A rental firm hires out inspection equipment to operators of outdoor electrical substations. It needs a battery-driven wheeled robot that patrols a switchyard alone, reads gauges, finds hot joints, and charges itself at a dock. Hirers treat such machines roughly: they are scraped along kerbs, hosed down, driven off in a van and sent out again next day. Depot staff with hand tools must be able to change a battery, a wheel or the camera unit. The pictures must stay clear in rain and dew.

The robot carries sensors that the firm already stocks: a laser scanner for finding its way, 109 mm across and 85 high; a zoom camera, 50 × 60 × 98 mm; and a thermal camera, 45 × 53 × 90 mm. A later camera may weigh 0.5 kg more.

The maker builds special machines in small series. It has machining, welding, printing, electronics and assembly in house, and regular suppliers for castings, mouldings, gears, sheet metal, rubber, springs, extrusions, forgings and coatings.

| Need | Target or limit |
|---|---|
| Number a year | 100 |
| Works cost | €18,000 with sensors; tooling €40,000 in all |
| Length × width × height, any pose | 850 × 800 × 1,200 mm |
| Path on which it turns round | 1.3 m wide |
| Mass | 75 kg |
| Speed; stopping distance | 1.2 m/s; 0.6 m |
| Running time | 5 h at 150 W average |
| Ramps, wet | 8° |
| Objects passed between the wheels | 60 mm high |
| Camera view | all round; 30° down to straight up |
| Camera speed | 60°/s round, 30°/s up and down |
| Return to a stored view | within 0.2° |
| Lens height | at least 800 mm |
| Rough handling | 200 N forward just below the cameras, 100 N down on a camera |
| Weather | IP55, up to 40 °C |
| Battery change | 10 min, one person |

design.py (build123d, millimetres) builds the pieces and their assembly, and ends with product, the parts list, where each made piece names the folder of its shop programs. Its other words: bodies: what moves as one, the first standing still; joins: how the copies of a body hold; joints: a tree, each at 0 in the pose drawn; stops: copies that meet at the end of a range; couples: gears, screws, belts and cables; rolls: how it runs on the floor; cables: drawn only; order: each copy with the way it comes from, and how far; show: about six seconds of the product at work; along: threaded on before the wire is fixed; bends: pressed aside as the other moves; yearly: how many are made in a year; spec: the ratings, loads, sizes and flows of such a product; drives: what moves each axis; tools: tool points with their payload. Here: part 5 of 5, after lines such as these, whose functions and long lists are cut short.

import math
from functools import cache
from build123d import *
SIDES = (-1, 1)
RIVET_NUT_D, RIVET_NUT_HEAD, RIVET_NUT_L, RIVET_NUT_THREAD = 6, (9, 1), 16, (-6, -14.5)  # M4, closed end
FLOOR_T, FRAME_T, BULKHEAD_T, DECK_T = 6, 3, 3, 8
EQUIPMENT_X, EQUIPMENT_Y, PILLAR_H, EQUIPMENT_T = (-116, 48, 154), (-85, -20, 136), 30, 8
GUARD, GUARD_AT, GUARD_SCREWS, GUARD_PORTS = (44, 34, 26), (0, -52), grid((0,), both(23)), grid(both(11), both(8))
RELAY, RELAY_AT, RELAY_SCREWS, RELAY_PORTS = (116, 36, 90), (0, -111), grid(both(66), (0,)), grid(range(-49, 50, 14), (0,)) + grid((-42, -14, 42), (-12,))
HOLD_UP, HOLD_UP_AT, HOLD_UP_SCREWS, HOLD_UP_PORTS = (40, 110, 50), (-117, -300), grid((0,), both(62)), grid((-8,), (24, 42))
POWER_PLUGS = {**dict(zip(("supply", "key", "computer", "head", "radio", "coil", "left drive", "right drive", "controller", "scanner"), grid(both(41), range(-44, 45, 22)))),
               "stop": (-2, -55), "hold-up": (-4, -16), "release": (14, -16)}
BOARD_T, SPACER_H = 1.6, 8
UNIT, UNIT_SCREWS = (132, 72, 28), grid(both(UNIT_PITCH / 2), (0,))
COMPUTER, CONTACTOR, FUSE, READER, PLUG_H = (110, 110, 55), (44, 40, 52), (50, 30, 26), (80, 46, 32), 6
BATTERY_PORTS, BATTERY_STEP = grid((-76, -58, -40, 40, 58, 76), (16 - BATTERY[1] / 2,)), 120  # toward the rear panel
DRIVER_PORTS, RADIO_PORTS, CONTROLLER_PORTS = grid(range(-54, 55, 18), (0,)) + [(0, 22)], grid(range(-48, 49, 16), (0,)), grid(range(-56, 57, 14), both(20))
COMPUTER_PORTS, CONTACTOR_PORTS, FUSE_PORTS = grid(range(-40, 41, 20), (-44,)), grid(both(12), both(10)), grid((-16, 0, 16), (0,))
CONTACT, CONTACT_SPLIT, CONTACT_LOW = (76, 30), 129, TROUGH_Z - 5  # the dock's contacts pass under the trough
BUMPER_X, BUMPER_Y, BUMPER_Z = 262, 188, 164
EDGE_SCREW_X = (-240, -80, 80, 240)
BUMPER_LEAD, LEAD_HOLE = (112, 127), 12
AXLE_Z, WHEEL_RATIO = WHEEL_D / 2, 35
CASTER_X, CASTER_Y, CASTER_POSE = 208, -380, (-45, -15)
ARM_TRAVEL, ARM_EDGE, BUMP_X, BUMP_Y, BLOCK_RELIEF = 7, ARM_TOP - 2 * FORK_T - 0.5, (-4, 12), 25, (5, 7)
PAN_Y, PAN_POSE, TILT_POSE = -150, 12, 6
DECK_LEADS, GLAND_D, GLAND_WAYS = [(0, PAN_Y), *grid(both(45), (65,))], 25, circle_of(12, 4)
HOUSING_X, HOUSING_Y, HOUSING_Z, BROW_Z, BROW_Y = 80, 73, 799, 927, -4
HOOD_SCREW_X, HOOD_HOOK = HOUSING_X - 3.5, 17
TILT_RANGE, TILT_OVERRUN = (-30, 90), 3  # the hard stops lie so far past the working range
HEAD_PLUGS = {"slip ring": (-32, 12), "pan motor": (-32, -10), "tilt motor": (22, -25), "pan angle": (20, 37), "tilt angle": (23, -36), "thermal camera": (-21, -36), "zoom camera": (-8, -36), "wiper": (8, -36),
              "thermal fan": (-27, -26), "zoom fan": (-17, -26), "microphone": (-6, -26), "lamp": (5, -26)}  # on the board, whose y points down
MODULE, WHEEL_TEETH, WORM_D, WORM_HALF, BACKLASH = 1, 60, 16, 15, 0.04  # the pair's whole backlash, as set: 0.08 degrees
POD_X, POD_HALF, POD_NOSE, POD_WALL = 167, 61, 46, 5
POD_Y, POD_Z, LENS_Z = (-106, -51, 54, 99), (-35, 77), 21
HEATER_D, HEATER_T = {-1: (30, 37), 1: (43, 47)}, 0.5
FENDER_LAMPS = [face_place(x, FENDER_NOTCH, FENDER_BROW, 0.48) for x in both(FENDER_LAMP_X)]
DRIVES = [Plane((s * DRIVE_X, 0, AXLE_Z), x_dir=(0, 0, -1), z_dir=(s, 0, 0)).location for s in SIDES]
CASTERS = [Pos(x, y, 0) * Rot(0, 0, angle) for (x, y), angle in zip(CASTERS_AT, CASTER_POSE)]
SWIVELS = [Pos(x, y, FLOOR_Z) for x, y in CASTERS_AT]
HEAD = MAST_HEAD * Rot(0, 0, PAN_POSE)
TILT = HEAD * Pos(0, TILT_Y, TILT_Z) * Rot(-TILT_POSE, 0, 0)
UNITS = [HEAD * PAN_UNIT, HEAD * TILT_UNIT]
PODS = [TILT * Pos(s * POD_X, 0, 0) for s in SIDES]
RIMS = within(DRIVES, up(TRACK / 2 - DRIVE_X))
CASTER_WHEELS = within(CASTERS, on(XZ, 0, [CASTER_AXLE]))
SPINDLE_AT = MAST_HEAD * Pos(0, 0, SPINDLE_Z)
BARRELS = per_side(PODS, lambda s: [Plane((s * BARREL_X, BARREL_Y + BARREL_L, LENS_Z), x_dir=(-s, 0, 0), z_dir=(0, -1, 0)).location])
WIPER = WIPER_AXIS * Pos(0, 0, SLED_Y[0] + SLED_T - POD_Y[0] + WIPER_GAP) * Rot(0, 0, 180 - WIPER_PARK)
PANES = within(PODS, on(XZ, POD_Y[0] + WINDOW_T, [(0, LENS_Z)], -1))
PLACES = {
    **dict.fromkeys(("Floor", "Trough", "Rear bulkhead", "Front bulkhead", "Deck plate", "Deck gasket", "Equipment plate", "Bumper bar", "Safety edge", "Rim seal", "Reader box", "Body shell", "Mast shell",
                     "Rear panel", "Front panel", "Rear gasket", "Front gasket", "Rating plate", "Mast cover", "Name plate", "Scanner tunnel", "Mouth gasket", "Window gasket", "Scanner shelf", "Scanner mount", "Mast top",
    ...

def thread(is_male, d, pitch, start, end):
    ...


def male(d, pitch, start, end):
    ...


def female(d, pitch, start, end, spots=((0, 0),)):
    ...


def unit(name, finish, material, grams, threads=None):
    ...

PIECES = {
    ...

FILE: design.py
    "Safety edge": unit("safety edge 524 mm on aluminium rail, 8k2, 16 of overtravel", "black plastic", "PVC", 320, [thread(False, 4, 0.7, (x, BUMPER_Y, BUMPER_Z - 6), (x, BUMPER_Y + 7, BUMPER_Z - 6)) for x in EDGE_SCREW_X]),
    "Battery": unit("LiFePO4 battery pack 25.6 V 33 Ah, 50 A peak, with protection board, thermistor, RS485 and handle", "#23262b plastic", "ABS V0", 9000),
    "Computer": unit("fanless computer 15-36 V 35 W, cooled through its base plate", "dark grey paint", "aluminium", 1100),
    "Servo driver": unit("servo driver 24 V, 10 A rated, 20 A peak, CAN, with braking resistor, brake output, quick-stop input, ready and creep-speed contacts, and separate supplies for logic and brake", "black paint", "aluminium", 330),
    "Radio": unit("wireless bridge 5.8 GHz with network switch and RS485 server, 12 V 8 W", "grey paint", "aluminium", 350),
    "Motion controller": unit("motion controller with inertial, temperature and humidity sensors, 12 V 4 W", "#2d4f7c paint", "aluminium", 300),
    "Contactor": unit("DC contactor 50 A, coil 24 V 3 W", "black plastic", "PA6-GF30", 190),
    "Safety relay": unit("safety relay 24 V 3 W, 8 A: two-channel stop, 8k2 edge and guard inputs, monitored reset, two instant contacts and three delayed by 1 s", "#d9b310 plastic", "PA6-GF30 V0", 280),
    "Hold-up module": unit("supercapacitor buffer module 24 V 2 A, 100 J, with decoupling diode and supply-fail contact", "grey paint", "aluminium", 260),
    "Main fuse": unit("fuse block with 40 A and 15 A fuses", "black plastic", "PA6-GF30", 70),
    "Tag reader": unit("RFID reader 12 V 2 W, RS485", "black plastic", "ABS", 120),
    "Pillar": unit("hexagon spacer M4 x 30, male-female", "brass", "brass", 9, male(4, 0.7, 0, -6) + female(4, 0.7, PILLAR_H, PILLAR_H - 9)),
    "Board spacer": unit("hexagon spacer M3 x 8, male-female", "brass", "brass", 1.5, male(3, 0.5, 0, -6) + female(3, 0.5, SPACER_H, 1.5)),
    "Deck screw": unit("sealing screw M5x25, socket head with captive O-ring", "stainless steel", "stainless steel 304", 5, male(5, 0.8, -3, -25)),
    "Spindle screw": {"bought": "ISO10642 M4x10"},
    "Rear panel screw": {"bought": "ISO7380 M4x12", "finish": "stainless steel"},
    "Front panel screw": {"bought": "ISO7380 M4x12", "finish": "stainless steel"},
    "Skirt screw": {"bought": "ISO7380 M4x25", "finish": "stainless steel"},
    "Clip screw": {"bought": "ISO7380 M4x10", "finish": "stainless steel"},
    "Cover screw": {"bought": "ISO7380 M4x12", "finish": "stainless steel"},
    "Bumper screw": {"bought": "ISO4762 M5x10", "finish": "blackened steel"},
    "Bracket screw": {"bought": "ISO4762 M5x10"},
    "Eccentric screw": {"bought": "ISO4762 M5x16"},
    "Shelf screw": {"bought": "ISO4762 M5x10"},
    "Mount screw": {"bought": "ISO4762 M5x10", "finish": "stainless steel"},
    "Edge screw": {"bought": "ISO4762 M4x8", "finish": "stainless steel"},
    "Reader screw": {"bought": "ISO4762 M4x8"},
    "Relay screw": {"bought": "ISO4762 M4x8"},
    "Computer screw": {"bought": "ISO4762 M4x8"},
    "Hold-up screw": {"bought": "ISO4762 M4x8"},
    "Unit screw": {"bought": "ISO4762 M4x8"},
    "Carrier screw": {"bought": "ISO4762 M4x8"},
    "Crossbar screw": {"bought": "ISO7380 M4x8", "finish": "stainless steel"},
    "Contact block screw": {"bought": "ISO4762 M5x16"},
    "Servo screw": {"bought": "ISO4762 M5x16"},
    "Contact shoe screw": unit("contact screw M5x45, domed head, silver-plated brass", "brass", "brass", 8, male(5, 0.8, -23, -45)),
    "Reader box screw": {"bought": "ISO4762 M4x10", "finish": "blackened steel"},
    "Equipment screw": {"bought": "ISO4762 M4x10"},
    "Scanner screw": {"bought": "ISO4762 M4x10"},
    "Tunnel screw": {"bought": "ISO4762 M4x12"},
    "Pillar screw": {"bought": "ISO4762 M4x16"},
    "Strap screw": {"bought": "ISO7380 M5x10", "finish": "stainless steel"},
    "Board screw": {"bought": "ISO4762 M3x6"},
    "Stepper screw": {"bought": "ISO4762 M3x6"},
    "Camera screw": {"bought": "ISO4762 M3x6"},
    "Mast top screw": {"bought": "ISO10642 M5x16"},
    "Swivel screw": {"bought": "ISO10642 M5x16", "finish": "stainless steel"},
    "Leg screw": {"bought": "ISO4762 M5x12", "finish": "stainless steel"},
    "Foot screw": {"bought": "ISO7380 M4x12", "finish": "blackened steel"},
    "Housing screw": {"bought": "ISO4762 M5x25", "finish": "blackened steel"},
    "Drive screw": {"bought": "ISO4762 M6x16", "finish": "blackened steel"},
    "Rim screw": {"bought": "ISO4762 M6x16", "finish": "stainless steel"},
    "Fork screw": {"bought": "ISO7380 M5x12", "finish": "stainless steel"},
    "Pivot screw": {"bought": "ISO7380 M6x12", "finish": "blackened steel"},
    "Hub screw": {"bought": "ISO4762 M4x20", "finish": "stainless steel"},
    "Base screw": {"bought": "ISO4762 M5x14", "finish": "stainless steel"},
    "Neck screw": {"bought": "ISO4762 M6x16", "finish": "stainless steel"},
    "Cheek screw": {"bought": "ISO10642 M4x16", "finish": "stainless steel"},
    "Ridge screw": {"bought": "ISO10642 M3x16", "finish": "stainless steel"},
    "Cheek pin": {"bought": "ISO2338 4x12"},
    "Bracket pin": {"bought": "ISO2338 3x12"},
    "Sensor pin": {"bought": "ISO2338 3x10"},
    "Tilt stop": {"bought": "ISO2338 6x16"},
    "Tilt finger": {"bought": "ISO2338 6x26"},
    "Hood screw": {"bought": "ISO7380 M3x8", "finish": "stainless steel"},
    "Shield screw": {"bought": "ISO7380 M4x8", "finish": "stainless steel"},
    "Sensor screw": {"bought": "ISO4762 M3x8"},
    "Motor plate screw": {"bought": "ISO4762 M3x10"},
    "Worm pulley screw": {"bought": "ISO4026 M3x5"},
    "Wiper set screw": {"bought": "ISO4026 M3x5", "finish": "blackened steel"},
    "Motor pulley screw": {"bought": "ISO4026 M3x4"},
    "Cap screw": {"bought": "ISO7380 M4x16", "finish": "stainless steel"},
    "Hub set screw": {"bought": "ISO4026 M5x12", "finish": "stainless steel"},
    "Pod screw": {"bought": "ISO4762 M4x12", "finish": "stainless steel"},
    "Bottom lid screw": {"bought": "ISO7380 M3x10", "finish": "stainless steel"},
    "Top lid screw": {"bought": "ISO7380 M3x10", "finish": "stainless steel"},
    "Sled screw": {"bought": "ISO7380 M3x8", "finish": "stainless steel"},
    "Fan screw": {"bought": "ISO4762 M3x16"},
    "Post screw": {"bought": "ISO7380 M4x10"},
    "Barrel set screw": {"bought": "ISO4026 M4x6", "finish": "stainless steel"},
    "Wiper motor screw": {"bought": "ISO4762 M2x5"},
    "Leaf screw": {"bought": "ISO4762 M2x5", "finish": "blackened steel"},
    "Blade screw": {"bought": "ISO4762 M2x3", "finish": "stainless steel"},
    "Sled nut": {"bought": "CLINCH M3"},
    "Frame nut": {"bought": "CLINCH M5"},
    "Rear panel nut": {"bought": "INSERT M4x6"},
    "Front panel nut": {"bought": "INSERT M4x6"},
    "Skirt nut": {**unit("closed-end blind rivet nut M4, knurled, with sealing head, grip 3 to 5", "stainless steel", "stainless steel 304", 2.8, female(4, 0.7, *RIVET_NUT_THREAD)), "set": True},
    "Cover nut": {"bought": "CLINCH M4"},
    "Unit nut": {"bought": "CLINCH M4"},
    "Tunnel nut": {"bought": "CLINCH M4"},
    "Crossbar nut": {"bought": "CLINCH M4"},
    "Leg nut": {"bought": "CLINCH M5"},
    "Shelf nut": {"bought": "CLINCH M5"},
    "Mount nut": {"bought": "CLINCH M5"},
    "Strap nut": {"bought": "CLINCH M5"},
    "Plate rivet": {"bought": "RIVET 3x3.8"},
    "Kingpin nut": {"bought": "ISO7040 M12"},
    "Buffer nut": {"bought": "ISO7040 M6", "finish": "blackened steel"},
    "Stub nut": {"bought": "ISO4035 M12x1"},
    "Gland": unit("split cable gland M25x1.5, IP66, with sealing ring and slit insert for four leads with plugs", "black plastic", "PA6", 22, male(GLAND_D, 1.5, 0, -DECK_T)),
    "Board standoff": {"bought": "STANDOFF M3x10"},
    "Pod seal": {"bought": "ORING 25x1.5"},
    "Stub seal": {"bought": "ORING 10x1.2"},
    "Insert seal": {"bought": "ORING 29x1.5"},
    "Slip ring cushion": {"bought": "ORING 18x1.5"},
    "Spindle washer": {"bought": "ISO7089 M8", "finish": "stainless steel"},
    "Spindle bolt": {"bought": "ISO4017 M8x16", "finish": "stainless steel"},
    "Wiper seal": {"bought": "ORING 4x1.5"},
    "Axle bearing inner": {"bought": "BEARING 6005"},
    "Axle bearing outer": {"bought": "BEARING 6005"},
    "Head bearing inner": {"bought": "BEARING 6005"},
    "Head bearing outer": {"bought": "BEARING 6005"},
    "Swivel bearing inner": {"bought": "BEARING 6201"},
    "Swivel bearing outer": {"bought": "BEARING 6201"},
    "Caster bearing inner": {"bought": "BEARING 6001"},
    "Caster bearing outer": {"bought": "BEARING 6001"},
    "Worm bearing inner": {"bought": "BEARING 626"},
    "Worm bearing outer": {"bought": "BEARING 626"},
}


def every(*pieces):
    return [f"{name}-{k + 1}" for name in pieces for k in range(len(PLACES[name]))]


def half(k, *pieces):
    """The first (0) or second (1) half of each piece's copies: one side of the robot, or the pan or the tilt unit."""
    return [copy for name in pieces for copy in every(name)[k * len(PLACES[name]) // 2:(k + 1) * len(PLACES[name]) // 2]]


def some(name, *numbers):
    return [f"{name}-{n}" for n in numbers]


def place_of(copy):
    name, _, number = copy.rpartition("-")
    return PLACES[name][int(number) - 1]


def point(frame, *local):
    return [round(v, 4) for v in (frame * Pos(*local)).position]


def way(frame, local=(0, 0, 1)):
    return [round(v, 6) + 0.0 for v in (frame * Pos(*local)).position - frame.position]


UP, DOWN, AHEAD, BACK = [0, 0, 1], [0, 0, -1], [0, 1, 0], [0, -1, 0]
NAMES, AXES = ("left", "right"), ("pan", "tilt")


def put(parts, travel, come_from=1):
    """Steps that bring copies in: from a given way, or along their own z (1) or -z (-1)."""
    steps = {}
    for copy in [parts] if isinstance(parts, str) else parts:
        steps.setdefault(tuple(way(place_of(copy), (0, 0, come_from)) if come_from in SIDES else come_from), []).append(copy)
    return [{"put": names, "from": list(w), "travel": travel} for w, names in steps.items()]


def group(name, first, *steps):
    return [{"group": name, "steps": [{"put": [first] if isinstance(first, str) else first}, *(s for more in steps for s in more)]}]


def bearing(kind, *numbers):
    return some(kind + " bearing inner", *numbers) + some(kind + " bearing outer", *numbers)


def seated(parts, hosts, how="press"):
    """Joins copies to their hosts, so many to each."""
    return [[copy, hosts[k * len(hosts) // len(parts)], how] for k, copy in enumerate(parts)]


def drive_steps(k):
    name, mine = NAMES[k] + " drive", lambda *pieces: half(k, *pieces)
    return group(name, *mine("Axle housing"), put(bearing("Axle", 2 * k + 2), 30), put(mine("Axle seal"), 15), put(mine("Axle"), 70), put(mine("Axle spacer"), 40, -1),
                 put(bearing("Axle", 2 * k + 1), 30, -1), put(mine("Axle nut"), 15), put(mine("Drive plate"), 20, -1), put(mine("Drive seal"), 10),
                 put(mine("Reducer", "Reducer output", "Reducer input"), 45, -1),
                 put(mine("Housing screw"), 75), put(mine("Servo motor", "Servo rotor"), 40, -1), put(mine("Servo screw"), 20)
                 ) + put("@" + name, 230, way(DRIVES[k])) + put(mine("Drive screw"), 20)


def wheel_steps(k):
    name, mine = NAMES[k] + " wheel", lambda *pieces: half(k, *pieces)
    return group(name, *mine("Rim"), put(mine("Valve"), 35), put(mine("Tyre"), 60)) + put("@" + name, 70, way(DRIVES[k])) + put(mine("Rim screw"), 25) + put(mine("Hub cap"), 15)


def caster_steps(k):
    name, mine, trail = NAMES[k] + " caster", lambda *pieces: half(k, *pieces), way(CASTERS[k], (1, 0, 0))
    hubs = mine("Caster hub")
    return (group(name + " wheel", hubs[0], put(mine("Hub pilot"), 10, -1), put(mine("Caster tyre"), 50, -1), put(hubs[1], 30), put(mine("Hub screw"), 30),
                  put(bearing("Caster", 2 * k + 2), 25), put(mine("Caster sleeve"), 30), put(bearing("Caster", 2 * k + 1), 25), put(mine("Caster spindle"), 60), put(mine("Caster spacer"), 20))
            + group(name + " arm", *mine("Caster arm"), put(mine("Pivot bush"), 10), put(mine("Pivot pin"), 70), put(f"@{name} wheel", 110, trail), put(mine("Spindle washer"), 10), put(mine("Spindle bolt"), 20))
            + group(name + " block", *mine("Swivel block"), put(mine("Kingpin"), 85, -1), put(mine("Kingpin collar"), 60))
            + group(name, *mine("Caster fork"), put(mine("Buffer"), 90), put(mine("Buffer nut"), 15), put(f"@{name} arm", 90, trail), put(mine("Pivot screw"), 15), put(mine("Stop pin"), 75),
                    put(f"@{name} block", 30, UP), put(mine("Fork screw"), 15))
            + put(mine("Swivel housing"), 20) + put(mine("Swivel screw"), 20) + put(bearing("Swivel", 2 * k + 1), 15, -1) + put("@" + name, 60, DOWN)
            + put(mine("Kingpin spacer"), 45) + put(bearing("Swivel", 2 * k + 2), 35) + put(mine("Kingpin nut"), 20))


def worm_groups(k):
    mine = lambda *pieces: half(k, *pieces)
    return (group(AXES[k] + " worm", *mine("Worm bracket"), put(bearing("Worm", 2 * k + 1), 15, -1), put(mine("Worm adjuster"), 10), put(mine("Worm"), 75), put(bearing("Worm", 2 * k + 2), 35))
            + group(AXES[k] + " motor", *mine("Motor plate"), put(mine("Stepper", "Stepper rotor"), 30, -1), put(mine("Stepper screw"), 10), put(mine("Motor pulley"), 20), put(mine("Motor pulley screw"), 8))
            + group(AXES[k] + " wheel", *mine("Worm wheel"), put(mine("Code ring"), 15, -1)))


def worm_steps(k):
    mine = lambda *pieces: half(k, *pieces)
    return (put(f"@{AXES[k]} worm", 110, way(UNITS[k], (0, -1, 0))) + put(mine("Bracket pin"), 15) + put(mine("Eccentric"), 10) + put(mine("Bracket screw", "Eccentric screw"), 20)
            + put(f"@{AXES[k]} motor", 140, way(UNITS[k], (1, 0, 0))) + put(mine("Motor plate screw"), 14)
            + put(mine("Worm pulley"), 20) + put(mine("Worm pulley screw"), 8) + [{"put": mine("Belt"), "in_place": "wound"}])


def pod_groups(k):
    kind, mine, outward = ("Thermal", "Camera")[k], lambda *pieces: half(k, *pieces), way(TILT, (SIDES[k], 0, 0))
    wiper_motor = put(every("Wiper motor", "Wiper shaft"), 40, -1) + put(every("Wiper motor screw"), 8)
    wiper = put("Wiper seal-1", 15) + put("@wiper", 15, way(WIPER)) + put("Wiper set screw-1", 8)
    glass = every(kind + " window", kind + " window heater")
    return (group(kind + " sled", *mine("Camera sled"), put(mine("Sled nut"), 5), wiper_motor * k, put(("Thermal camera-1", "Zoom camera-1")[k], 70), put(mine("Camera screw"), 10), put(mine("Fan"), 15), put(mine("Fan screw"), 15))
            + group(kind + " insert", ("Microphone-1", every("Lamp", "Lamp lens"))[k], put(mine("Insert seal"), 10, -1))
            + group(kind + " barrel", *mine("Barrel"), put(f"@{kind} insert", 40, way(BARRELS[k])), put(mine("Barrel set screw"), 8), put(mine("Barrel stub"), 15, -1), put(mine("Stub seal"), 15, -1))
            + group(kind + " lid", *mine("Top lid"), put(mine("Crossbar nut"), 6), put(mine("Shield post"), 10), put(mine("Post screw"), 12))
            + group("wiper", "Wiper hub-1", put("Wiper arm-1", 10), put(every("Leaf screw"), 8), put(every("Wiper blade", "Blade carrier"), 15, -1), put("Blade screw-1", 8)) * k
            + group("window", glass[0], put(glass[1], 5)) * (1 - k)
            + group(kind + " pod", kind + " pod-1", [{"put": [kind + " window bed-1"], "in_place": "poured"}], put(("@window", glass)[k], 10, way(PANES[k])),
                    put(mine("Pod seal"), 10, -1), put(mine("Pod hub"), 10, -1), put(mine("Pod screw"), 20),
                    put(mine("Bottom gasket"), 10, -1), put(mine("Bottom lid shim"), 10), put(mine("Bottom lid"), 10, -1), put(mine("Bottom lid screw"), 12),
                    [{"put": [f"@{kind} sled"], "path": [way(TILT, (0, 18, 0)), way(TILT, (0, 0, 125))]}], put(mine("Sled screw"), 10), put(mine("Desiccant"), 120),
                    put(f"@{kind} barrel", 20, outward), put(mine("Stub nut"), 10), wiper * k))


def cheek_steps(k):
    """The cap goes on first: its shoulder stops the bearing."""
    return put(half(k, "Tilt cap"), 10) + put(half(k, "Cap screw"), 20) + put(bearing("Head", 2 + k), 20, -1)

HEAD_STEPS = (
    group("carrier", "Board carrier-1", put(every("Board standoff"), 12, -1), put("Head board-1", 10), put(half(1, "Board screw"), 10))
    + group("pan floor", "Pan floor-1", put(bearing("Pan", 1), 30, -1), put("Pan seal-1", 12), put("Circlip-1", 20), put(bearing("Head", 1), 20), put(every("Cheek pin"), 10),
            put(half(0, "Sensor pin"), 10), put("Angle sensor-1", 10), put("Sensor screw-1", 12), put("@carrier", 110, UP), put(every("Carrier screw"), 130))
    + worm_groups(0) + worm_groups(1)
    + group("tilt shaft", "Tilt shaft-1", put("Tilt finger-1", 12), put(["Wheel key-2", "Slot grommet-1"], 12, way(TILT, (0, -1, 0))), put("@tilt wheel", 70, way(TILT, (1, 0, 0))))
    + group("drive cheek", "Drive cheek-1", cheek_steps(1), put(half(1, "Sensor pin"), 10), put("Angle sensor-2", 10), put("Sensor screw-2", 12), put("@tilt shaft", 50, way(TILT, (-1, 0, 0))), worm_steps(1))
    + group("plain cheek", "Plain cheek-1", cheek_steps(0), put(every("Tilt stop"), 10))
    + pod_groups(0) + pod_groups(1)
    + group("head", "Pan base-1", put(every("Slip ring", "Slip ring rotor"), 15), put("Slip ring cushion-1", 15), put("Pan spindle-1", 45), put(every("Spindle screw"), 12),
            put("Neck-1", 15, -1), put(every("Base screw"), 25),
            put("@pan floor", 80, UP), [{"put": ["Wheel key-1"], "path": [[4, 0, 0], [0, 0, 60]]}], put("@pan wheel", 100, UP), put("Spindle nut-1", 15), worm_steps(0),
            [{"put": ["@drive cheek"], "path": [way(HEAD, (6, 0, 0)), [0, 0, 150]]}], put(half(1, "Cheek screw"), 20),
            put("@plain cheek", 50, way(HEAD, (-1, 0, 0))), put(half(0, "Cheek screw"), 20), put(every("Tilt seal"), 35),
            put("Ridge bar-1", 20), put(every("Ridge screw"), 20), [{"put": ["Hood seal-1"], "in_place": "wound"}], put("Ridge seal-1", 10),
            put(every("Hub key"), 10, way(TILT, (0, -1, 0))), put("@Thermal pod", 30, way(TILT, (-1, 0, 0))), put("@Camera pod", 30, way(TILT, (1, 0, 0))), put(every("Hub set screw"), 20),
            # pods and housing are still open: the pods' leads are drawn through the shaft and plugged at both ends
            put(every("Top gasket"), 10), put(every("Top lid shim"), 10), put("@Thermal lid", 15, way(TILT)), put("@Camera lid", 15, way(TILT)), put(every("Top lid screw"), 12),
            [{"put": ["Pan hood-1"], "turn": {"at": point(HEAD, 0, HOOD_HOOK - HOUSING_Y, HOUSING_Z), "axis": way(HEAD, (1, 0, 0)), "angle": 4}, "from": way(HEAD, (0, -1, 0)), "travel": 200}],
            [{"put": ["Pan cover-1"], "path": [way(HEAD, (0, 5, 5)), way(HEAD, (0, 150, 0))]}], put(every("Hood screw"), 10),
            put("Crossbar-1", 40), put(every("Crossbar screw"), 10), put("Sun shield-1", 30), put(every("Shield screw"), 10))
)

ORDER = (
    # Every screw and plain nut goes in with medium threadlocker, which also seals the tapped holes that pass a wall, and the flat metal joints of drives and cheeks
    # are bedded in a sealant that doesn't set; neither is drawn, nor is the worms' grease
    # the sheets get their clinch nuts; then the chassis is welded and coated
    [{"put": ["Floor-1"]}] + put("Trough-1", 30, DOWN) + put(every("Trough end"), 30) + put(every("Tray foot"), 30) + put("Battery tray-1", 30) + put("Battery hoop-1", 30)
    + [s for k in (0, 1) for s in group(NAMES[k] + " frame", *half(k, "Side frame"), put(half(k, "Frame nut", "Unit nut"), 6)) + put(f"@{NAMES[k]} frame", 30, UP)]
    + group("rear wall", "Rear bulkhead-1", put(every("Strap nut"), 6)) + put("@rear wall", 30, BACK)
    + put("Front bulkhead-1", 30, AHEAD) + put(every("Roof bar"), 60)
    # running gear
    + put(every("Floor grommet")[:2] + ["Drain valve-1"], 12) + [{"put": ["Floor grommet-3"], "path": [[0, 0, 12], [0, 16, 0], [120, 0, 0], [0, 0, 300]]}]
    + drive_steps(0) + drive_steps(1) + caster_steps(0) + caster_steps(1)
    + put(every("Contact block"), 20, -1) + [{"put": half(k, "Contact block screw"), "path": [[0, 0, 100], [-40 * SIDES[k], 60 * SIDES[k], 0], [0, 0, 220]]} for k in (0, 1)]
    + put(every("Contact gasket"), 20, -1) + put(every("Contact shoe"), 20, -1) + put(every("Contact shoe screw"), 45)
    + put("Tag reader-1", 20) + put(every("Reader screw"), 10) + put("Reader box-1", 55, DOWN) + put(every("Reader box screw"), 12)
    # electronics; the computer is bedded in heat paste
    + [{"put": ["Computer-1"], "path": [[0, 0, 20], [0, -60, 0], [0, 0, 280]]}] + put(every("Computer screw"), 10)
    + put(every("Pillar"), 10) + put(every("Safety relay", "Hold-up module"), 300) + put(every("Relay screw", "Hold-up screw"), 10)
    + group("equipment", "Equipment plate-1", put(every("Contactor", "Main fuse", "Charge guard"), 20), put(every("Equipment screw"), 10), put(every("Board spacer"), 8),
            put("Power board-1", 10), put(half(0, "Board screw"), 10))
    + [{"put": ["@equipment"], "path": [[0, 0, 80], [-19, -80, 0], [0, 0, 200]]}] + put(every("Pillar screw"), 12) + put(every("Radio", "Motion controller", "Servo driver"), 20)
    + [{"put": half(k, "Unit screw"), "path": [[-45 * SIDES[k], 0, 0], [0, -40, 0], [0, 0, 160]]} for k in (0, 1)]
    + [{"put": ["Battery pad-1"], "path": [[0, 0, -10], [0, -220, 0]]}]
    # mast frame on the deck plate
    + [s for k in (0, 1) for s in group(NAMES[k] + " leg", *half(k, "Mast leg"), put(half(k, "Leg nut", "Cover nut"), 6))]
    + group("shelf", "Scanner shelf-1", put(every("Shelf nut", "Tunnel nut"), 6), put("Scanner tunnel-1", 20), put(every("Tunnel screw"), 10),
            put("Mouth gasket-1", 10, BACK), put("Window gasket-1", 40, AHEAD))
    + group("mast frame", "Deck plate-1", put(every("Gland"), 12), put(["@left leg"], 20, UP), put(["@right leg"], 20, UP), put(every("Leg screw"), 15), put("@shelf", 160, AHEAD), put(every("Shelf screw"), 12),
            put("Mast top-1", 20), put(every("Mast top screw"), 20))
    # shells
    + put("Rim seal-1", 300)
    + group("body", "Body shell-1", [{"put": ["Front hatch frame-1"], "path": [[0, -10, 1], [0, -410, 0], [0, 0, -240]]}, {"put": ["Rear hatch frame-1"], "path": [[0, 40, 0], [0, 0, -290]]}],
            put(every("Rear panel nut", "Front panel nut", "Skirt nut"), 20),
            put(every("Control washer", "Antenna washer", "Fender washer"), 8), put("Key switch-1", 30), [{"put": ["Control nut-7"], "path": [[0, -45, 0], [0, 0, -60], [0, 100, 0], [60, 0, 0], [0, 0, -240]]}],
            put(every("Push button", "Charge socket", "Data socket", "Stop switch", "Stop mushroom"), 50),
            [{"put": [copy], "path": [way(place_of(copy), (0, 0, 80)), [0, 160, 0], [0, 0, -240]]} for copy in every("Control nut")[:6]],
            put(every("Antenna foot", "Antenna spring", "Antenna"), 25), put(every("Fender lamp"), 18),
            [{"put": half(k, "Antenna nut"), "path": [[0, 0, -40], [-100 * SIDES[k], 0, 0], [0, 0, -100]]} for k in (0, 1)],
            [{"put": half(k, "Lamp nut"), "path": [way(FENDER_LAMPS[k], (0, 0, -12)), [-120 * SIDES[k], 0, 0], [0, 0, -200]]} for k in (0, 1)])
    + put("@body", 320, UP) + put(every("Skirt bush"), 15) + put(every("Skirt screw"), 30)
    + put("Deck gasket-1", 60) + put(every("Deck spacer"), 15) + put("@mast frame", 60, UP) + put(every("Deck screw"), 30) + put("Neck gasket-1", 15)
    + group("mast", "Mast shell-1", put(half(1, "Sensor washer"), 8), put(half(1, "Sonar") + every("Small camera"), 30), put(half(1, "Sensor nut"), 26),
            put(every("Lead clip"), 15), put(every("Clip screw"), 12))
    + put("@mast", 380, UP) + put(every("Foot screw"), 12) + put("Scanner gasket-1", 100)
    + group("scanner", "Scanner mount-1", put(every("Mount nut"), 6), put(every("Scanner", "Scanner window"), 10), put(every("Scanner screw"), 12))
    + put("@scanner", 150, UP) + put(every("Mount screw"), 300)
    # the head goes on as a tested unit, and is screwed from inside the mast
    + HEAD_STEPS + put("@head", 20, UP) + [{"put": every("Neck screw"), "path": [[0, 0, -160], [0, -200, 0]]}]
    + group("mast cover", "Mast cover-1", put("Name plate-1", 80, BACK)) + put("@mast cover", 90, BACK) + [{"put": every("Cover screw"), "path": [[0, -120, 0], [0, 0, 70], [0, -240, 0]]}]
    # the battery slides in through the hatch
    + put("Battery-1", 380, BACK) + group("strap", "Battery strap-1", put("Battery pad-2", 10)) + put("@strap", 40, BACK) + put(every("Strap screw"), 25)
    # panels, bumper and wheels
    + group("rear panel", "Rear panel-1", put("Rating plate-1", 10, BACK), put(every("Plate rivet"), 10), put("Panel pull-1", 10, AHEAD), put("Rear gasket-1", 20, AHEAD), put(every("Rear panel spacer"), 15))
    + put("@rear panel", 30, BACK) + put(every("Rear panel screw"), 15)
    + group("front panel", "Front panel-1", put(every("Light bar"), 10, -1), put(every("Vent membrane"), 15), put(half(0, "Sensor washer"), 8), put(half(0, "Sonar") + every("Front camera", "Front lens"), 30),
            put(half(0, "Sensor nut"), 26), put("Front gasket-1", 30, BACK), put(every("Front panel spacer"), 15))
    + put("@front panel", 40, AHEAD) + put(every("Front panel screw"), 15)
    + group("bumper", "Bumper bar-1", put("Safety edge-1", 10, AHEAD), put(every("Edge screw"), 10)) + [{"put": ["@bumper"], "path": [[0, 0, -8], [0, 60, 0]]}] + put(every("Bumper screw", "Bumper grommet"), 12)
    + wheel_steps(0) + wheel_steps(1)
)

BODIES = {"chassis": ["Floor-1"]}
JOINTS, COUPLES, DRIVEN = [], [], []
TILT_ENDS = [end + s * TILT_OVERRUN - TILT_POSE for end, s in zip(TILT_RANGE, SIDES)]


def hinge(name, parent, parts, frame, axis=(0, 0, 1), **more):
    BODIES[name] = parts
    JOINTS.append({"name": name, "type": "hinge", "on": parent, "moves": name, "at": point(frame, 0, 0, 0), "axis": way(frame, axis), **more})


for k, side in enumerate(NAMES):
    leftward = (0, 0, -SIDES[k])
    hinge(f"{side} wheel", "chassis", half(k, "Axle", "Axle bearing inner", "Axle spacer", "Axle nut", "Reducer output", "Rim", "Tyre", "Valve", "Rim screw", "Hub cap"), RIMS[k], leftward)
    hinge(f"{side} rotor", "chassis", half(k, "Servo rotor", "Reducer input"), PLACES["Servo rotor"][k], leftward)
    COUPLES.append({"follows": f"{side} rotor", "drive": f"{side} wheel", "ratio": WHEEL_RATIO, "between": half(k, "Reducer input", "Reducer output"), "unit": True})
    # 0.64 N m x 35 x 0.94; the driver's 20 A limit the peak; 3000 rpm / 35 is 1.2 m/s
    DRIVEN.append({"joint": f"{side} wheel", "by": half(k, "Servo motor", "Servo rotor"), "rated": 21, "peak": 40, "speed": 514, "brake": True})
    hinge(f"{side} swivel", "chassis", half(k, "Kingpin", "Swivel bearing inner", "Kingpin collar", "Kingpin spacer", "Kingpin nut", "Swivel block", "Caster fork", "Fork screw", "Pivot pin", "Pivot screw", "Stop pin", "Buffer", "Buffer nut"), SWIVELS[k])
    hinge(f"{side} arm", f"{side} swivel", half(k, "Caster arm", "Pivot bush", "Caster spindle", "Caster spacer", "Caster sleeve", "Caster bearing inner", "Spindle washer", "Spindle bolt"), PLACES["Pivot pin"][k], (0, 0, -1), range=[0, ARM_TRAVEL])
    hinge(f"{side} caster wheel", f"{side} arm", half(k, "Caster hub", "Hub pilot", "Caster tyre", "Hub screw", "Caster bearing outer"), CASTER_WHEELS[k])

hinge("pan", "chassis", every("Pan floor", "Plain cheek", "Drive cheek", "Pan hood", "Board carrier", "Pan seal", "Circlip", "Pan bearing outer", "Head bearing outer", "Cheek screw", "Hood screw", "Carrier screw", "Head board",
                              "Worm bracket", "Motor plate", "Angle sensor", "Sensor screw", "Worm bearing outer", "Bracket screw", "Motor plate screw", "Stepper", "Stepper screw", "Belt", "Tilt cap", "Tilt seal",
                              "Cap screw", "Slip ring rotor", "Board standoff", "Worm adjuster", "Bracket pin", "Cheek pin", "Tilt stop", "Hood seal",
                              "Pan cover", "Ridge bar", "Ridge seal", "Ridge screw", "Sensor pin", "Eccentric", "Eccentric screw") + half(1, "Board screw"), SPINDLE_AT)
hinge("tilt", "pan", every("Tilt shaft", "Pod hub", "Hub key", "Hub set screw", "Pod screw", "Crossbar", "Sun shield", "Crossbar screw", "Thermal pod", "Thermal camera", "Camera pod", "Zoom camera", "Thermal window",
                           "Camera window", "Bottom lid", "Top lid", "Bottom gasket", "Top gasket", "Bottom lid screw", "Top lid screw", "Camera sled", "Sled nut", "Sled screw", "Camera screw", "Fan", "Fan screw", "Shield post",
                           "Post screw", "Shield screw", "Barrel", "Barrel set screw", "Barrel stub", "Stub nut", "Microphone", "Lamp", "Lamp lens", "Wiper motor", "Wiper motor screw", "Wiper seal",
                           "Pod seal", "Stub seal", "Insert seal", "Bottom lid shim", "Top lid shim", "Tilt finger", "Slot grommet", "Crossbar nut", "Desiccant",
                           "Thermal window bed", "Camera window bed", "Thermal window heater", "Camera window heater")
      + half(1, "Worm wheel", "Wheel key", "Code ring") + some("Head bearing inner", 2, 3), TILT, (-1, 0, 0), range=TILT_ENDS)
hinge("wiper", "tilt", every("Wiper shaft", "Wiper hub", "Wiper arm", "Leaf screw", "Wiper blade", "Blade carrier", "Blade screw", "Wiper set screw"), WIPER, (0, 0, -1), range=[0, 90])
for k, axis in enumerate(AXES):
    hinge(f"{axis} worm", "pan", half(k, "Worm", "Worm bearing inner", "Worm pulley", "Worm pulley screw"), PLACES["Worm"][k])
    hinge(f"{axis} rotor", "pan", half(k, "Stepper rotor", "Motor pulley", "Motor pulley screw"), PLACES["Stepper rotor"][k])
    # the tilt wheel turns with the pods; the pan wheel stands on the mast, and its worm rides round it
    COUPLES.append({"follows": f"{axis} worm", "drive": axis, "ratio": (WHEEL_TEETH, -WHEEL_TEETH)[k], "between": half(k, "Worm", "Worm wheel")})
    COUPLES.append({"follows": f"{axis} rotor", "drive": f"{axis} worm", "between": half(k, "Motor pulley", "Worm pulley"), "belt": half(k, "Belt")[0]})
    # 120:1 at 40% from 0.12 N m at 1200 rpm (pan), 0.2 at 600 (tilt); the worm locks itself
    DRIVEN.append({"joint": axis, "by": half(k, "Stepper", "Stepper rotor"), "rated": (5, 6)[k], "peak": 12, "speed": (60, 30)[k], "brake": False})
DRIVEN.append({"joint": "wiper", "by": every("Wiper motor", "Wiper shaft"), "rated": 0.3, "peak": 0.5, "speed": 180, "brake": False})

JOINS = (
    # TIG fillets: tight all round the trough, stitched elsewhere
    seated(every("Trough", "Trough end", "Side frame", "Rear bulkhead", "Front bulkhead", "Tray foot"), ["Floor-1"], "weld") + seated(every("Trough end"), ["Trough-1"], "weld")
    + [[frame, wall, "weld"] for frame in every("Side frame") for wall in every("Rear bulkhead", "Front bulkhead", "Roof bar")]
    + seated(every("Tray foot", "Battery hoop", "Rear bulkhead"), ["Battery tray-1"], "weld")
    # hot-gas fillets, tight all round
    + seated(every("Rear hatch frame", "Front hatch frame"), ["Body shell-1"], "weld")
    # clinch nuts, rivet nuts and heat-set inserts
    + seated(every("Frame nut"), every("Side frame")) + seated(every("Skirt nut"), ["Body shell-1"], "crimp")
    + seated(every("Rear panel nut"), ["Rear hatch frame-1"]) + seated(every("Front panel nut"), ["Front hatch frame-1"])
    + seated(every("Leg nut"), every("Mast leg")) + seated(every("Cover nut"), every("Mast leg")) + seated(every("Shelf nut", "Tunnel nut"), ["Scanner shelf-1"])
    + seated(every("Strap nut"), ["Rear bulkhead-1"]) + seated(every("Mount nut"), ["Scanner mount-1"]) + seated(every("Crossbar nut"), every("Top lid"))
    + seated(every("Sled nut"), every("Camera sled")) + seated(every("Unit nut"), every("Side frame")) + seated(every("Board standoff"), ["Board carrier-1"])
    # bearings, bushes, pins and seals
    + seated(every("Axle bearing outer"), every("Axle housing")) + seated(every("Axle bearing inner"), every("Axle")) + seated(every("Axle seal"), every("Axle housing"))
    + seated(every("Swivel bearing outer"), every("Swivel housing")) + seated(every("Caster bearing outer"), every("Caster hub"))
    + seated(every("Pivot bush"), every("Caster arm")) + seated(every("Stop pin"), every("Caster fork"))
    + seated(every("Pan bearing outer", "Pan seal"), ["Pan floor-1"]) + seated(["Pan bearing inner-1"], ["Pan spindle-1"]) + seated(every("Head bearing outer"), every("Pan floor", "Plain cheek", "Drive cheek"))
    + seated(["Circlip-1"], ["Pan floor-1"], "snap") + seated(["Head bearing inner-3", "Tilt finger-1", "Slot grommet-1"], ["Tilt shaft-1"]) + seated(every("Tilt seal"), every("Tilt cap"))
    + seated(every("Worm bearing outer"), every("Worm bracket")) + seated(every("Worm bearing inner"), every("Worm"))
    + seated(every("Cheek pin"), ["Pan floor-1"]) + seated(every("Bracket pin"), every("Pan floor", "Drive cheek")) + seated(every("Sensor pin"), every("Pan floor", "Drive cheek")) + seated(every("Tilt stop"), ["Plain cheek-1"])
    + seated(every("Floor grommet", "Bumper grommet"), ["Floor-1"]) + seated(["Drain valve-1"], ["Trough-1"]) + seated(every("Caster hub"), every("Hub pilot"))
    + seated(every("Tyre"), every("Rim"))  # the air holds the beads on their seats
    + seated(every("Valve"), every("Rim")) + seated(every("Hub cap"), every("Rim"))
    # bonded: windows with silicone, code rings with epoxy, the rest with tape
    + seated(every("Thermal pod", "Thermal window", "Camera pod", "Camera window"), every("Thermal window bed", "Camera window bed"), "glue") + seated(every("Light bar"), ["Front panel-1"], "glue")
    + [["Panel pull-1", "Rear panel-1", "glue"], ["Name plate-1", "Mast cover-1", "glue"], ["Rim seal-1", "Floor-1", "glue"], ["Hood seal-1", "Pan floor-1", "glue"], ["Ridge seal-1", "Ridge bar-1", "glue"]]
    + seated(every("Battery pad"), every("Battery hoop", "Battery strap"), "glue") + seated(every("Rear gasket", "Front gasket"), every("Rear panel", "Front panel"), "glue")
    + seated(every("Mouth gasket", "Window gasket"), ["Scanner tunnel-1"], "glue") + seated(every("Vent membrane"), ["Front panel-1"], "glue")
    + [["Thermal window heater-1", "Thermal window-1", "glue"]] + seated(every("Desiccant"), every("Bottom lid"), "glue")
    + seated(every("Drive seal"), every("Drive plate"), "glue") + seated(every("Code ring"), every("Worm wheel"), "glue")
)

SOCKETS = {"Battery": (BATTERY_PORTS, BATTERY_STEP), "Safety relay": (RELAY_PORTS, RELAY[2]), "Main fuse": (FUSE_PORTS, FUSE[2]), "Contactor": (CONTACTOR_PORTS, CONTACTOR[2]), "Computer": (COMPUTER_PORTS, COMPUTER[2]),
           "Charge guard": (GUARD_PORTS, GUARD[2]), "Hold-up module": (HOLD_UP_PORTS, HOLD_UP[2]), "Servo driver": (DRIVER_PORTS, UNIT[2]), "Radio": (RADIO_PORTS, UNIT[2]), "Motion controller": (CONTROLLER_PORTS, UNIT[2])}
CABLE_FRAMES = {"chassis": Location(), "pan": HEAD, "slack": TILT, "tilt": TILT}
RED_LEAD, BLACK_LEAD, GREY_LEAD, BLUE_LEAD = "red plastic", "black rubber", "grey plastic", "blue plastic"
BEND = 3.5  # bend radius, in cable diameters


def at(copy, x, y, z):
    return (place_of(copy) * Pos(x, y, z)).position


def port(copy, k):
    spots, level = SOCKETS[copy.rpartition("-")[0]]
    return at(copy, *spots[k], level + PLUG_H)


def plug(name, aside=0, board="Power board-1"):
    x, y = (POWER_PLUGS if board == "Power board-1" else HEAD_PLUGS)[name]
    return at(board, x, y + aside, BOARD_T + 6)


def head_plug(name):
    return plug(name, board="Head board-1")


def lead(d, finish, start, end, **ways):
    """A cable between two terminals, round the corners that are given for each body, in that body's frame. Round a slack corner it hangs free: that loop takes the tilt's whole range."""
    corners = [(body, (CABLE_FRAMES[body] * Pos(*p)).position) for body, points in ways.items() for p in points]
    stations = [(corners[0][0], start), *corners, (corners[-1][0], end)]
    runs = [(b - a).normalized() for (_, a), (_, b) in zip(stations, stations[1:])]
    through = [(stations[0][0], start, runs[0])]
    for (body, corner), before, after in zip(corners, runs, runs[1:]):
        back = BEND * d * math.tan(math.radians(before.get_angle(after)) / 2)
        through += [(body, corner - before * back, before), (body, corner + after * back, after)] if back > 0.2 else [(body, corner, after)]
    through.append((stations[-1][0], end, runs[-1]))
    return {"d": d, "finish": finish, "through": [[body, [round(v, 2) for v in p], [round(v, 3) + 0.0 for v in w]] for body, p, w in through if body != "slack"]}


# On each board, only leads with the same pin-out share a plug; the others differ in series or pin count
# Supply rails
#   Battery, 25.6 V: 40 A fuse (6 mm2), contactor, both servo drivers (10 A rated, 20 A peak each; 4 mm2).
#   Charging, 10 A: the two contact shoes or the socket, through the charge guard, whose diode keeps them dead while nothing feeds them.
#   24 V, 5.8 A: 15 A fuse (1.5 mm2), power board (10 A fuse, key switch); computer 1.4 A, head 1.1 A, two converters, contactor's coil (0.5 A fuse).
#   24 V behind a 3 A fuse, through the safety relay and a ring of their own: the head's three motors, 1 A.
#   24 V held, 1 A, behind another 3 A fuse and the hold-up module: safety relay, the servo drivers' logic and, through a delayed contact, both brakes. 100 J last 4 s; a stop takes 1.
#   12 V A, 1.5 A: radio and scanner. 12 V B, 1.3 A: motion controller, which feeds sonars, lamps, light bars and tag reader.
#   12 V, 2 A, and 5 V, 0.2 A: made on the head board from the 24 V that come through the slip ring.
# Stopping (IEC 60204-1: category 1 for the wheels, 0 for the head)
#   In the safety relay's loop lie two contacts of the stop button, the safety edge, the key switch's second pole, the hold-up module's supply-fail contact,
#   the drivers' ready contacts, the motion controller's watchdog, and both front sonars, which open at 0.8 m; the drivers bridge the sonars at 0.1 m/s and less.
#   At once the relay cuts the head's motors and orders the drivers' quick stop, 1.5 m/s2: 0.8 s and 0.48 m from full speed. The casters lift at 3.7 m/s2,
#   and at 2 down a slope of 10 degrees; steeper slopes are taken at 0.1 m/s. Without the battery the ramp is the same: the motors feed the drivers' braking resistors.
#   After 1 s it drops the contactor, cuts the brakes' current, so that they close on standing wheels, and lets go of the supply that it has held past the key switch.
#   Nothing restarts until the third push button resets it. While the first is held, and the stop button is out, it feeds the brakes' coils for pushing, and bars a reset.
#   From 0.1 m/s the robot stops in 11 of the safety edge's 20 mm: 4 to switch, 3 in the relay's 30 ms, 3.3 on the ramp.
# Drivers and inputs
#   Wheel motors and their brakes: one cable from each servo driver; encoders: a second one. The drivers take orders over CAN from the motion controller.
#   Pan and tilt steppers with encoders: A4988 modules on the head board; absolute encoders on both worm wheels: its inputs; wiper with its park switch: its DRV8871; lamp: its MOSFET;
#   fans with the window heaters beside them, cameras, microphone: its 12 V. The pods' leads go through shaft and stubs with bare crimps, which then click into their housings.
#   Sonars, the second push button, tag reader, battery gauge, the safety relay's state: inputs of the motion controller. Front and ground camera: the computer.
#   Scanner, computer, data socket and, through the slip ring, both pod cameras and the head's RS485: the radio's switch.
CABLES = [
    lead(6, RED_LEAD, port("Battery-1", 0), port("Main fuse-1", 0), chassis=[(-76, -454, 368), (-130, -454, 368), (-130, -50, 368), (-86, -50, 368)]),
    lead(6, RED_LEAD, port("Main fuse-1", 2), port("Contactor-1", 0), chassis=[(-54, -50, 296), (-54, -127, 296), (58, -127, 296), (58, -60, 296)]),
    lead(5, RED_LEAD, port("Contactor-1", 1), port("Servo driver-1", 0), chassis=[(58, -40, 335), (58, -76, 335), (-107, -76, 335), (-107, -11.5, 335)]),
    lead(5, RED_LEAD, port("Contactor-1", 3), port("Servo driver-2", 0), chassis=[(82, -40, 293), (82, -78, 293), (82, -78, 335), (82, -5.5, 335)]),
    lead(5, BLACK_LEAD, port("Battery-1", 1), port("Servo driver-1", 1), chassis=[(-58, -454, 374), (-107, -454, 374), (-107, 6.5, 374), (-107, 6.5, 335)]),
    lead(5, BLACK_LEAD, port("Battery-1", 4), port("Servo driver-2", 1), chassis=[(58, -454, 378), (58, 6.5, 378), (58, 6.5, 335)]),
    lead(6, BLACK_LEAD, at("Servo motor-1", -34.5, -6, -64), port("Servo driver-1", 2), chassis=[(-42, 6, 335), (-42, -42, 335), (-102, -42, 335), (-102, 32.5, 335)]),  # motor and brake
    lead(6, BLACK_LEAD, at("Servo motor-2", -34.5, 6, -64), port("Servo driver-2", 2), chassis=[(42, 6, 335), (42, 78, 335), (108, 78, 335), (108, 32.5, 335)]),  # motor and brake
    lead(4, GREY_LEAD, at("Servo motor-1", -34.5, -6, -76), port("Servo driver-1", 3), chassis=[(-30, 6, 335), (-30, 51.5, 335)]),  # encoder
    lead(4, GREY_LEAD, at("Servo motor-2", -34.5, 6, -76), port("Servo driver-2", 3), chassis=[(30, 6, 306), (30, 51.5, 306), (118, 51.5, 306), (118, 51.5, 335)]),  # encoder
    lead(3, GREY_LEAD, port("Motion controller-1", 17), port("Servo driver-2", 4), chassis=[(121, -301.5, 315), (121, -301.5, 288), (121, 70.5, 288), (121, 70.5, 335)]),  # CAN
    lead(3, GREY_LEAD, port("Servo driver-2", 5), port("Servo driver-1", 4), chassis=[(30, 89.5, 335), (30, 48, 335), (6, 48, 335), (6, 70.5, 335)]),  # CAN
    lead(3, RED_LEAD, port("Main fuse-1", 1), plug("supply", -2), chassis=[(-70, -50, 259), (-70, -28, 259), (60, -28, 259), (60, 9, 259)]),
    lead(3, BLACK_LEAD, port("Battery-1", 2), plug("supply", 2), chassis=[(-40, -454, 376), (-40, 13, 376), (60, 13, 376)]),
    lead(3, BLACK_LEAD, plug("key"), at("Key switch-1", 0, 11, -19), chassis=[(60, 33, 381), (-30, 33, 381), (-30, -437.5, 381), (-30, -437.5, 420), (-150, -437.5, 420)]),
    lead(5, BLACK_LEAD, plug("stop"), port("Safety relay-1", 5), chassis=[(99, 0, 292), (21, 0, 292), (21, -111, 292)]),
    lead(3, BLACK_LEAD, at("Stop switch-1", 0, 0, -44), port("Safety relay-1", 4), chassis=[(78.5, -460, 404), (7, -460, 404), (7, -111, 404)]),  # two contacts
    lead(2.5, BLACK_LEAD, at("Key switch-1", 11, 0, -19), port("Safety relay-1", 2), chassis=[(-21, -437.5, 443), (-21, -437.5, 376), (-21, -111, 376)]),  # second pole
    lead(3, BLACK_LEAD, port("Safety relay-1", 0), port("Servo driver-1", 6), chassis=[(-49, -111, 301), (-49, 96.5, 301), (-49, 96.5, 335)]),  # quick stop, logic and brake supply
    lead(3, BLACK_LEAD, port("Safety relay-1", 6), port("Servo driver-2", 6), chassis=[(35, -111, 287), (35, 96.5, 287), (35, 96.5, 335)]),  # quick stop, logic and brake supply
    lead(2.5, GREY_LEAD, port("Safety relay-1", 7), port("Motion controller-1", 5), chassis=[(49, -111, 288), (104, -111, 288), (104, -385.5, 288), (104, -385.5, 315)]),
    lead(3, BLACK_LEAD, plug("coil"), port("Contactor-1", 2), chassis=[(142, 11, 292), (142, -60, 292), (82, -60, 292)]),
    lead(3, BLACK_LEAD, plug("computer"), port("Computer-1", 4), chassis=[(60, 55, 252), (16, 37, 252)]),
    lead(3, BLACK_LEAD, plug("radio"), port("Radio-1", 6), chassis=[(60, 99, 243), (-110, 99, 243), (-110, -309.5, 243), (-110, -309.5, 335)]),
    lead(3, BLACK_LEAD, plug("controller"), port("Motion controller-1", 16), chassis=[(142, 77, 270), (116, 77, 270), (116, -301.5, 270), (116, -301.5, 355)]),
    lead(3, BLACK_LEAD, plug("scanner"), at("Scanner-1", 4, 0, 0), chassis=[(142, 99, 247), (76, 99, 247), (76, 65, 247), (76, 65, 340), (39, 65, 340), (39, 65, 640), (4, 78, 685)]),
    lead(3.5, BLACK_LEAD, plug("head"), at("Slip ring-1", 4, 0, 0), chassis=[(60, 77, 244), (6, 77, 244), (6, 77, 408), (6, -150, 408), (6, -150, 620), (16, -150, 670), (16, -150, 767), (4, -150, 780)]),
    lead(4, RED_LEAD, at("Contact shoe-1", 0, 0, CONTACT_SPLIT - 10), port("Charge guard-1", 1), chassis=[(-119, 103, 198), (-119, 0, 198), (-11, 0, 198), (-11, 0, 263), (-11, -44, 263)]),  # charging
    lead(4, BLACK_LEAD, at("Contact shoe-2", 0, 0, CONTACT_SPLIT - 10), port("Charge guard-1", 2), chassis=[(119, -215, 266), (119, -90, 266), (11, -90, 266), (11, -60, 266)]),  # charging
    lead(4, BLACK_LEAD, at("Charge socket-1", 0, 0, -24), port("Charge guard-1", 0), chassis=[(-40, -460, 431), (-11, -460, 431), (-11, -460, 402), (-11, -60, 402)]),  # charging
    lead(4, BLACK_LEAD, port("Charge guard-1", 3), port("Battery-1", 3), chassis=[(11, -44, 377), (11, -454, 377), (40, -454, 377)]),  # charging
    lead(3, GREY_LEAD, port("Battery-1", 5), port("Motion controller-1", 15), chassis=[(76, -454, 358), (99, -454, 358), (99, -315.5, 358), (99, -315.5, 315)]),  # battery gauge
    lead(3, GREY_LEAD, port("Computer-1", 3), port("Motion controller-1", 14), chassis=[(-4, 37, 314), (108, 37, 314), (108, -315.5, 314), (108, -315.5, 355)]),
    lead(4, BLUE_LEAD, port("Computer-1", 0), port("Radio-1", 5), chassis=[(-64, 37, 253), (-102, 37, 253), (-102, -325.5, 253), (-102, -325.5, 335)]),
    lead(4, BLUE_LEAD, at("Scanner-1", -4, 0, 0), port("Radio-1", 4), chassis=[(-4, 78, 685), (-39, 65, 640), (-39, 65, 381), (-97, 65, 381), (-97, -341.5, 381), (-97, -341.5, 335)]),
    lead(3.5, BLUE_LEAD, at("Slip ring-1", -4, 0, 0), port("Radio-1", 3), chassis=[(-4, -150, 780), (-16, -150, 767), (-16, -150, 670), (-6, -150, 620), (-6, -150, 395), (-6, -357.5, 395), (-117, -357.5, 395), (-117, -357.5, 335)]),
    lead(4, BLUE_LEAD, at("Data socket-1", 0, 0, -24), port("Radio-1", 2), chassis=[(0, -460, 407), (0, -373.5, 407), (-112, -373.5, 407), (-112, -373.5, 335)]),
    lead(4, BLACK_LEAD, at("Antenna foot-1", 0, 0, -20), port("Radio-1", 0), chassis=[(-239, -440, 268), (-239, -405.5, 268), (-118, -405.5, 268), (-118, -405.5, 335)]),  # coaxial
    lead(4, BLACK_LEAD, at("Antenna foot-2", 0, 0, -20), port("Radio-1", 1), chassis=[(239, -440, 249), (239, -134, 249), (-114, -134, 249), (-114, -389.5, 249), (-114, -389.5, 335)]),  # coaxial
    lead(3, GREY_LEAD, at("Front camera-1", 0, 0, -26), port("Computer-1", 2), chassis=[(0, 59, 280), (-24, 59, 280), (-24, 37, 280)]),
    lead(3, GREY_LEAD, at("Small camera-1", 0, 0, -26), port("Computer-1", 1), chassis=[(0, 132, 633.5), (-45, 71, 600), (-45, 71, 290), (-44, 37, 260)]),
    lead(3, GREY_LEAD, at("Sonar-1", 0, -4, -26), port("Motion controller-1", 13), chassis=[(-160, 149, 258), (111, 149, 258), (111, -329.5, 258), (111, -329.5, 315)]),
    lead(3, GREY_LEAD, at("Sonar-2", 0, -4, -26), port("Motion controller-1", 12), chassis=[(160, 148, 258), (106, 148, 258), (106, 148, 302), (106, -329.5, 302), (106, -329.5, 355)]),
    lead(3, GREY_LEAD, at("Sonar-3", 0, 0, -26), port("Motion controller-1", 11), chassis=[(-94, 140, 639.5), (-35, 93, 606.5), (-35, 160, 443), (-51, 110, 443), (-51, 95, 475), (-51, 65, 475), (-51, 65, 387), (-51, -343.5, 387), (105, -343.5, 387), (105, -343.5, 315)]),
    lead(3, GREY_LEAD, at("Sonar-4", 0, 0, -26), port("Motion controller-1", 10), chassis=[(94, 140, 639.5), (35, 93, 606.5), (35, 160, 443), (51, 110, 443), (51, 95, 475), (51, 65, 475), (51, 65, 355), (107, 65, 355), (107, -343.5, 355)]),
    lead(2.5, BLACK_LEAD, at("Light bar-1", 0, 0, -10), port("Motion controller-1", 9), chassis=[(0, 96, 340), (96, 96, 340), (96, -357.5, 340), (96, -357.5, 315)]),
    lead(2.5, BLACK_LEAD, at("Light bar-2", 0, 0, -10), port("Motion controller-1", 8), chassis=[(0, 159, 376), (114, 159, 376), (114, -357.5, 376), (114, -357.5, 355)]),
    lead(2.5, BLACK_LEAD, at("Fender lamp-1", 0, 0, -14), port("Motion controller-1", 7), chassis=[(-238, 116.5, 335), (-238, -12, 335), (-198, -12, 335), (-198, -84, 335), (102, -84, 335), (102, -371.5, 335), (102, -371.5, 315)]),
    lead(2.5, BLACK_LEAD, at("Fender lamp-2", 0, 0, -14), port("Motion controller-1", 6), chassis=[(238, 116.5, 335), (238, -12, 335), (198, -12, 335), (198, -246, 335), (120, -246, 335), (120, -371.5, 335), (120, -371.5, 355)]),
    lead(3, GREY_LEAD, at("Safety edge-1", BUMPER_LEAD[0], BUMPER_Y - 6, BUMPER_Z - 6), port("Safety relay-1", 3), chassis=[(112, 127, 158), (112, 127, 191), (112, -89, 191), (-7, -89, 191), (-7, -89, 285), (-7, -111, 285)]),
    lead(4, GREY_LEAD, at("Tag reader-1", 0, 0, 0), port("Motion controller-1", 1), chassis=[(0, -455, 194), (117, -413.5, 194), (117, -413.5, 315)]),
    lead(2.5, GREY_LEAD, at("Push button-1", 0, 6, -24), at("Push button-3", 0, 6, -24), chassis=[(-160, -454, 436), (-90, -454, 436)]),  # its break contact, in line with the reset
    lead(2.5, GREY_LEAD, at("Push button-2", 0, 0, -24), port("Motion controller-1", 2), chassis=[(-125, -460, 413), (-125, -399.5, 413), (113, -399.5, 413), (113, -399.5, 355)]),
    lead(2.5, GREY_LEAD, at("Push button-3", 0, 0, -24), port("Safety relay-1", 1), chassis=[(-90, -460, 403), (-90, -70, 403), (-35, -70, 403), (-35, -70, 291), (-35, -111, 291)]),
    lead(2.5, BLACK_LEAD, at("Sonar-1", 0, 4, -26), port("Safety relay-1", 9), chassis=[(-160, 148, 250), (-131, 148, 250), (-131, -123, 250), (-131, -123, 291), (-14, -123, 291)]),  # guard contact
    lead(2.5, BLACK_LEAD, at("Sonar-2", 0, 4, -26), port("Safety relay-1", 10), chassis=[(160, 148, 250), (135, 148, 250), (135, -123, 250), (135, -123, 284), (42, -123, 284)]),  # guard contact
    lead(3, BLACK_LEAD, plug("left drive"), port("Servo driver-1", 7), chassis=[(142, 33, 279), (85, 42.5, 279), (85, 42.5, 357)]),  # logic, brake and its release
    lead(3, BLACK_LEAD, plug("right drive"), port("Servo driver-2", 7), chassis=[(142, 55, 278), (113, 42.5, 284), (113, 42.5, 313)]),  # logic, brake and its release
    lead(3, BLACK_LEAD, plug("hold-up"), port("Hold-up module-1", 0), chassis=[(97, 39, 268), (-125, 60, 268), (-125, -276, 268)]),
    lead(2.5, GREY_LEAD, port("Hold-up module-1", 1), port("Safety relay-1", 8), chassis=[(-125, -258, 260), (-125, -123, 260), (-95, -123, 260), (-95, -123, 283), (-42, -123, 283)]),  # supply-fail contact
    lead(2.5, BLACK_LEAD, plug("release"), at("Stop switch-1", 6, 0, -44), chassis=[(115, 39, 252), (84.5, 19, 252), (84.5, 19, 406), (84.5, -460, 406)]),  # brake release, through the stop button's third contact
    lead(2.5, BLACK_LEAD, at("Stop switch-1", 0, -6, -44), at("Push button-1", 0, -6, -24), chassis=[(78.5, -466, 419), (-160, -466, 419)]),  # brake release
    lead(3.5, BLACK_LEAD, at("Slip ring rotor-1", 0, 0, 37), head_plug("slip ring"), pan=[(0, 0, 871), (0, -33, 871), (0, -33, 897), (27, -33, 897), (27, -33, 864), (-5, -33, 864)]),
    lead(3, BLACK_LEAD, head_plug("pan motor"), at("Stepper-1", 0, 19, -50), pan=[(-5, -12, 886), (-5, -12, 917), (-38, -12, 917), (-38, 16, 917)]),  # motor and encoder
    lead(3, BLACK_LEAD, head_plug("tilt motor"), at("Stepper-2", 0, 19, -50), pan=[(49, -30, 901), (49, -30, 876), (49, 49, 876), (-13, 49, 876), (-13, 49, 899)]),  # motor and encoder
    lead(2, GREY_LEAD, head_plug("pan angle"), at("Angle sensor-1", 13, 2, 4), pan=[(47, -13, 839), (47, -13, 862), (32, -13, 862)]),
    lead(2, GREY_LEAD, head_plug("tilt angle"), at("Angle sensor-2", 13, 2, 4), pan=[(50, -27, 912), (50, -27, 954), (33, -27, 954), (33, 20, 954), (33, 20, 969)]),
    lead(3.5, BLUE_LEAD, head_plug("zoom camera"), at("Zoom camera-1", 0, -2, LENS_Z + 10), pan=[(19, -40, 912)], slack=[(19, -27, 2.5)], tilt=[(-31, -27, 2.5), (-31, 2.5, 2.5), (135, 2.5, 2.5), (135, 30, 2.5), (167, 30, 2.5), (167, 30, 31)]),
    lead(3.5, BLUE_LEAD, head_plug("thermal camera"), at("Thermal camera-1", 0, -10, LENS_Z + 10), pan=[(6, -40, 912)], slack=[(6, -29.5, -2.5)], tilt=[(-37.5, -29.5, -2.5), (-37.5, 2.5, -2.5), (-129, 2.5, -2.5), (-129, 30, -2.5), (-129, 30, 31), (-167, 30, 31)]),
    lead(2, BLACK_LEAD, head_plug("wiper"), at("Wiper motor-1", 0, 0, -44), pan=[(35, -40, 912)], slack=[(35, -26, -3)], tilt=[(-31, -26, -3), (-31, 2.5, -3), (135, 2.5, -3), (135, 27, -3), (135, 27, -20), (182, 27, -20)]),
    lead(2, BLACK_LEAD, head_plug("zoom fan"), at("Fan-2", -10, -20, 5), pan=[(10, -44, 902)], slack=[(10, -23.5, 3)], tilt=[(-26, -23.5, 3), (-26, -2.5, 3), (135, -2.5, 3), (135, -2.5, 49), (135, 54, 49), (157, 54, 49)]),
    lead(2, BLACK_LEAD, head_plug("lamp"), at("Lamp-1", 0, 0, 0), pan=[(32, -44, 902)], slack=[(32, -23.5, -3)], tilt=[(-26, -23.5, -3), (-26, -2.5, -3), (135, -2.5, -3), (135, -25, -3), (135, -25, 54), (198, -25, 54), (198, -25, 21), (257, -25, 21)]),
    lead(2, GREY_LEAD, head_plug("microphone"), at("Microphone-1", 0, 0, 0), pan=[(21, -44, 902)], slack=[(21, -30.5, 3)], tilt=[(-37, -30.5, 3), (-37, 2.5, 3), (-195, 2.5, 3), (-195, -25, 3), (-195, -25, 21), (-257, -25, 21)]),
    lead(2, BLACK_LEAD, head_plug("thermal fan"), at("Fan-1", 10, -20, 5), pan=[(0, -44, 902)], slack=[(0, -32.5, 3)], tilt=[(-42, -32.5, 3), (-42, -2.5, 3), (-157, -2.5, 3), (-157, -2.5, 49), (-157, 54, 49)]),
    *(lead(0.5, finish, at(fan, 20, core, 5), at(heater, r, core, HEATER_T), tilt=[(s * POD_X + x, y, LENS_Z - core) for x, y in ((28, 54), (28, -100.5), (r, -100.5))])
      for core, finish in zip(SIDES, (BLACK_LEAD, RED_LEAD)) for s, fan, heater, r in zip(SIDES, every("Fan"), every("Thermal window heater", "Camera window heater"), (sum(d) / 4 for d in HEATER_D.values()))),
]

product = {
    "name": "Substation inspection robot",
    "yearly": 100,
    "pieces": PIECES,
    "bodies": BODIES,
    "joins": JOINS,
    "joints": JOINTS,
    "couples": COUPLES,
    "drives": DRIVEN,
    "stops": [{"joint": f"{side} arm", "at": end, "between": half(k, "Caster arm", stop)} for k, side in enumerate(NAMES) for end, stop in ((0, "Stop pin"), (ARM_TRAVEL, "Swivel block"))]
    + [{"joint": "tilt", "at": end, "between": ["Tilt finger-1", stop]} for end, stop in zip(TILT_ENDS, every("Tilt stop"))],
    # the buffer is each arm's spring; the arm meets its bump stop at four times the standing load, with the tyre 3 clear
    "bends": [half(k, "Buffer", "Caster arm") for k in (0, 1)],
    "rolls": {"along": AHEAD, "wheels": [[f"{side} wheel", *half(k, "Tyre")] for k, side in enumerate(NAMES)]},
    # it carries only its own sensors; the payload is an allowance for a heavier camera
    "tools": [{"on": "Camera pod-1", "at": point(PODS[1], 0, POD_Y[0], LENS_Z), "payload_kg": 0.5}],
    "cables": CABLES,
    "order": ORDER,
    "show": [
        {"move": {"left swivel": -90 - CASTER_POSE[0], "right swivel": -90 - CASTER_POSE[1]}, "seconds": 0.6},
        {"move": {"roll": 600, "left caster wheel": -458, "right caster wheel": -458}, "seconds": 1.5},
        {"move": {"pan": 110, "tilt": 60}, "seconds": 1.8},
        {"light": True, "seconds": 0.4},
        {"move": {"wiper": 90}, "seconds": 0.5},
        {"move": {"wiper": 0}, "seconds": 0.5},
        {"move": {"pan": -20, "tilt": -25}, "seconds": 2},
    ],
    "spec": {"grams": 60000, "volts": 25.6, "watts": 150, "ip": 55, "run_hours": 5, "hot": dict.fromkeys(every("Thermal window heater", "Camera window heater"), 45),
             "loads": [{"on": "Camera pod-1", "newtons": 100, "way": DOWN}, {"on": "Mast top-1", "newtons": 200, "way": AHEAD}, {"joint": "left wheel", "newton_metres": 40}]},
}
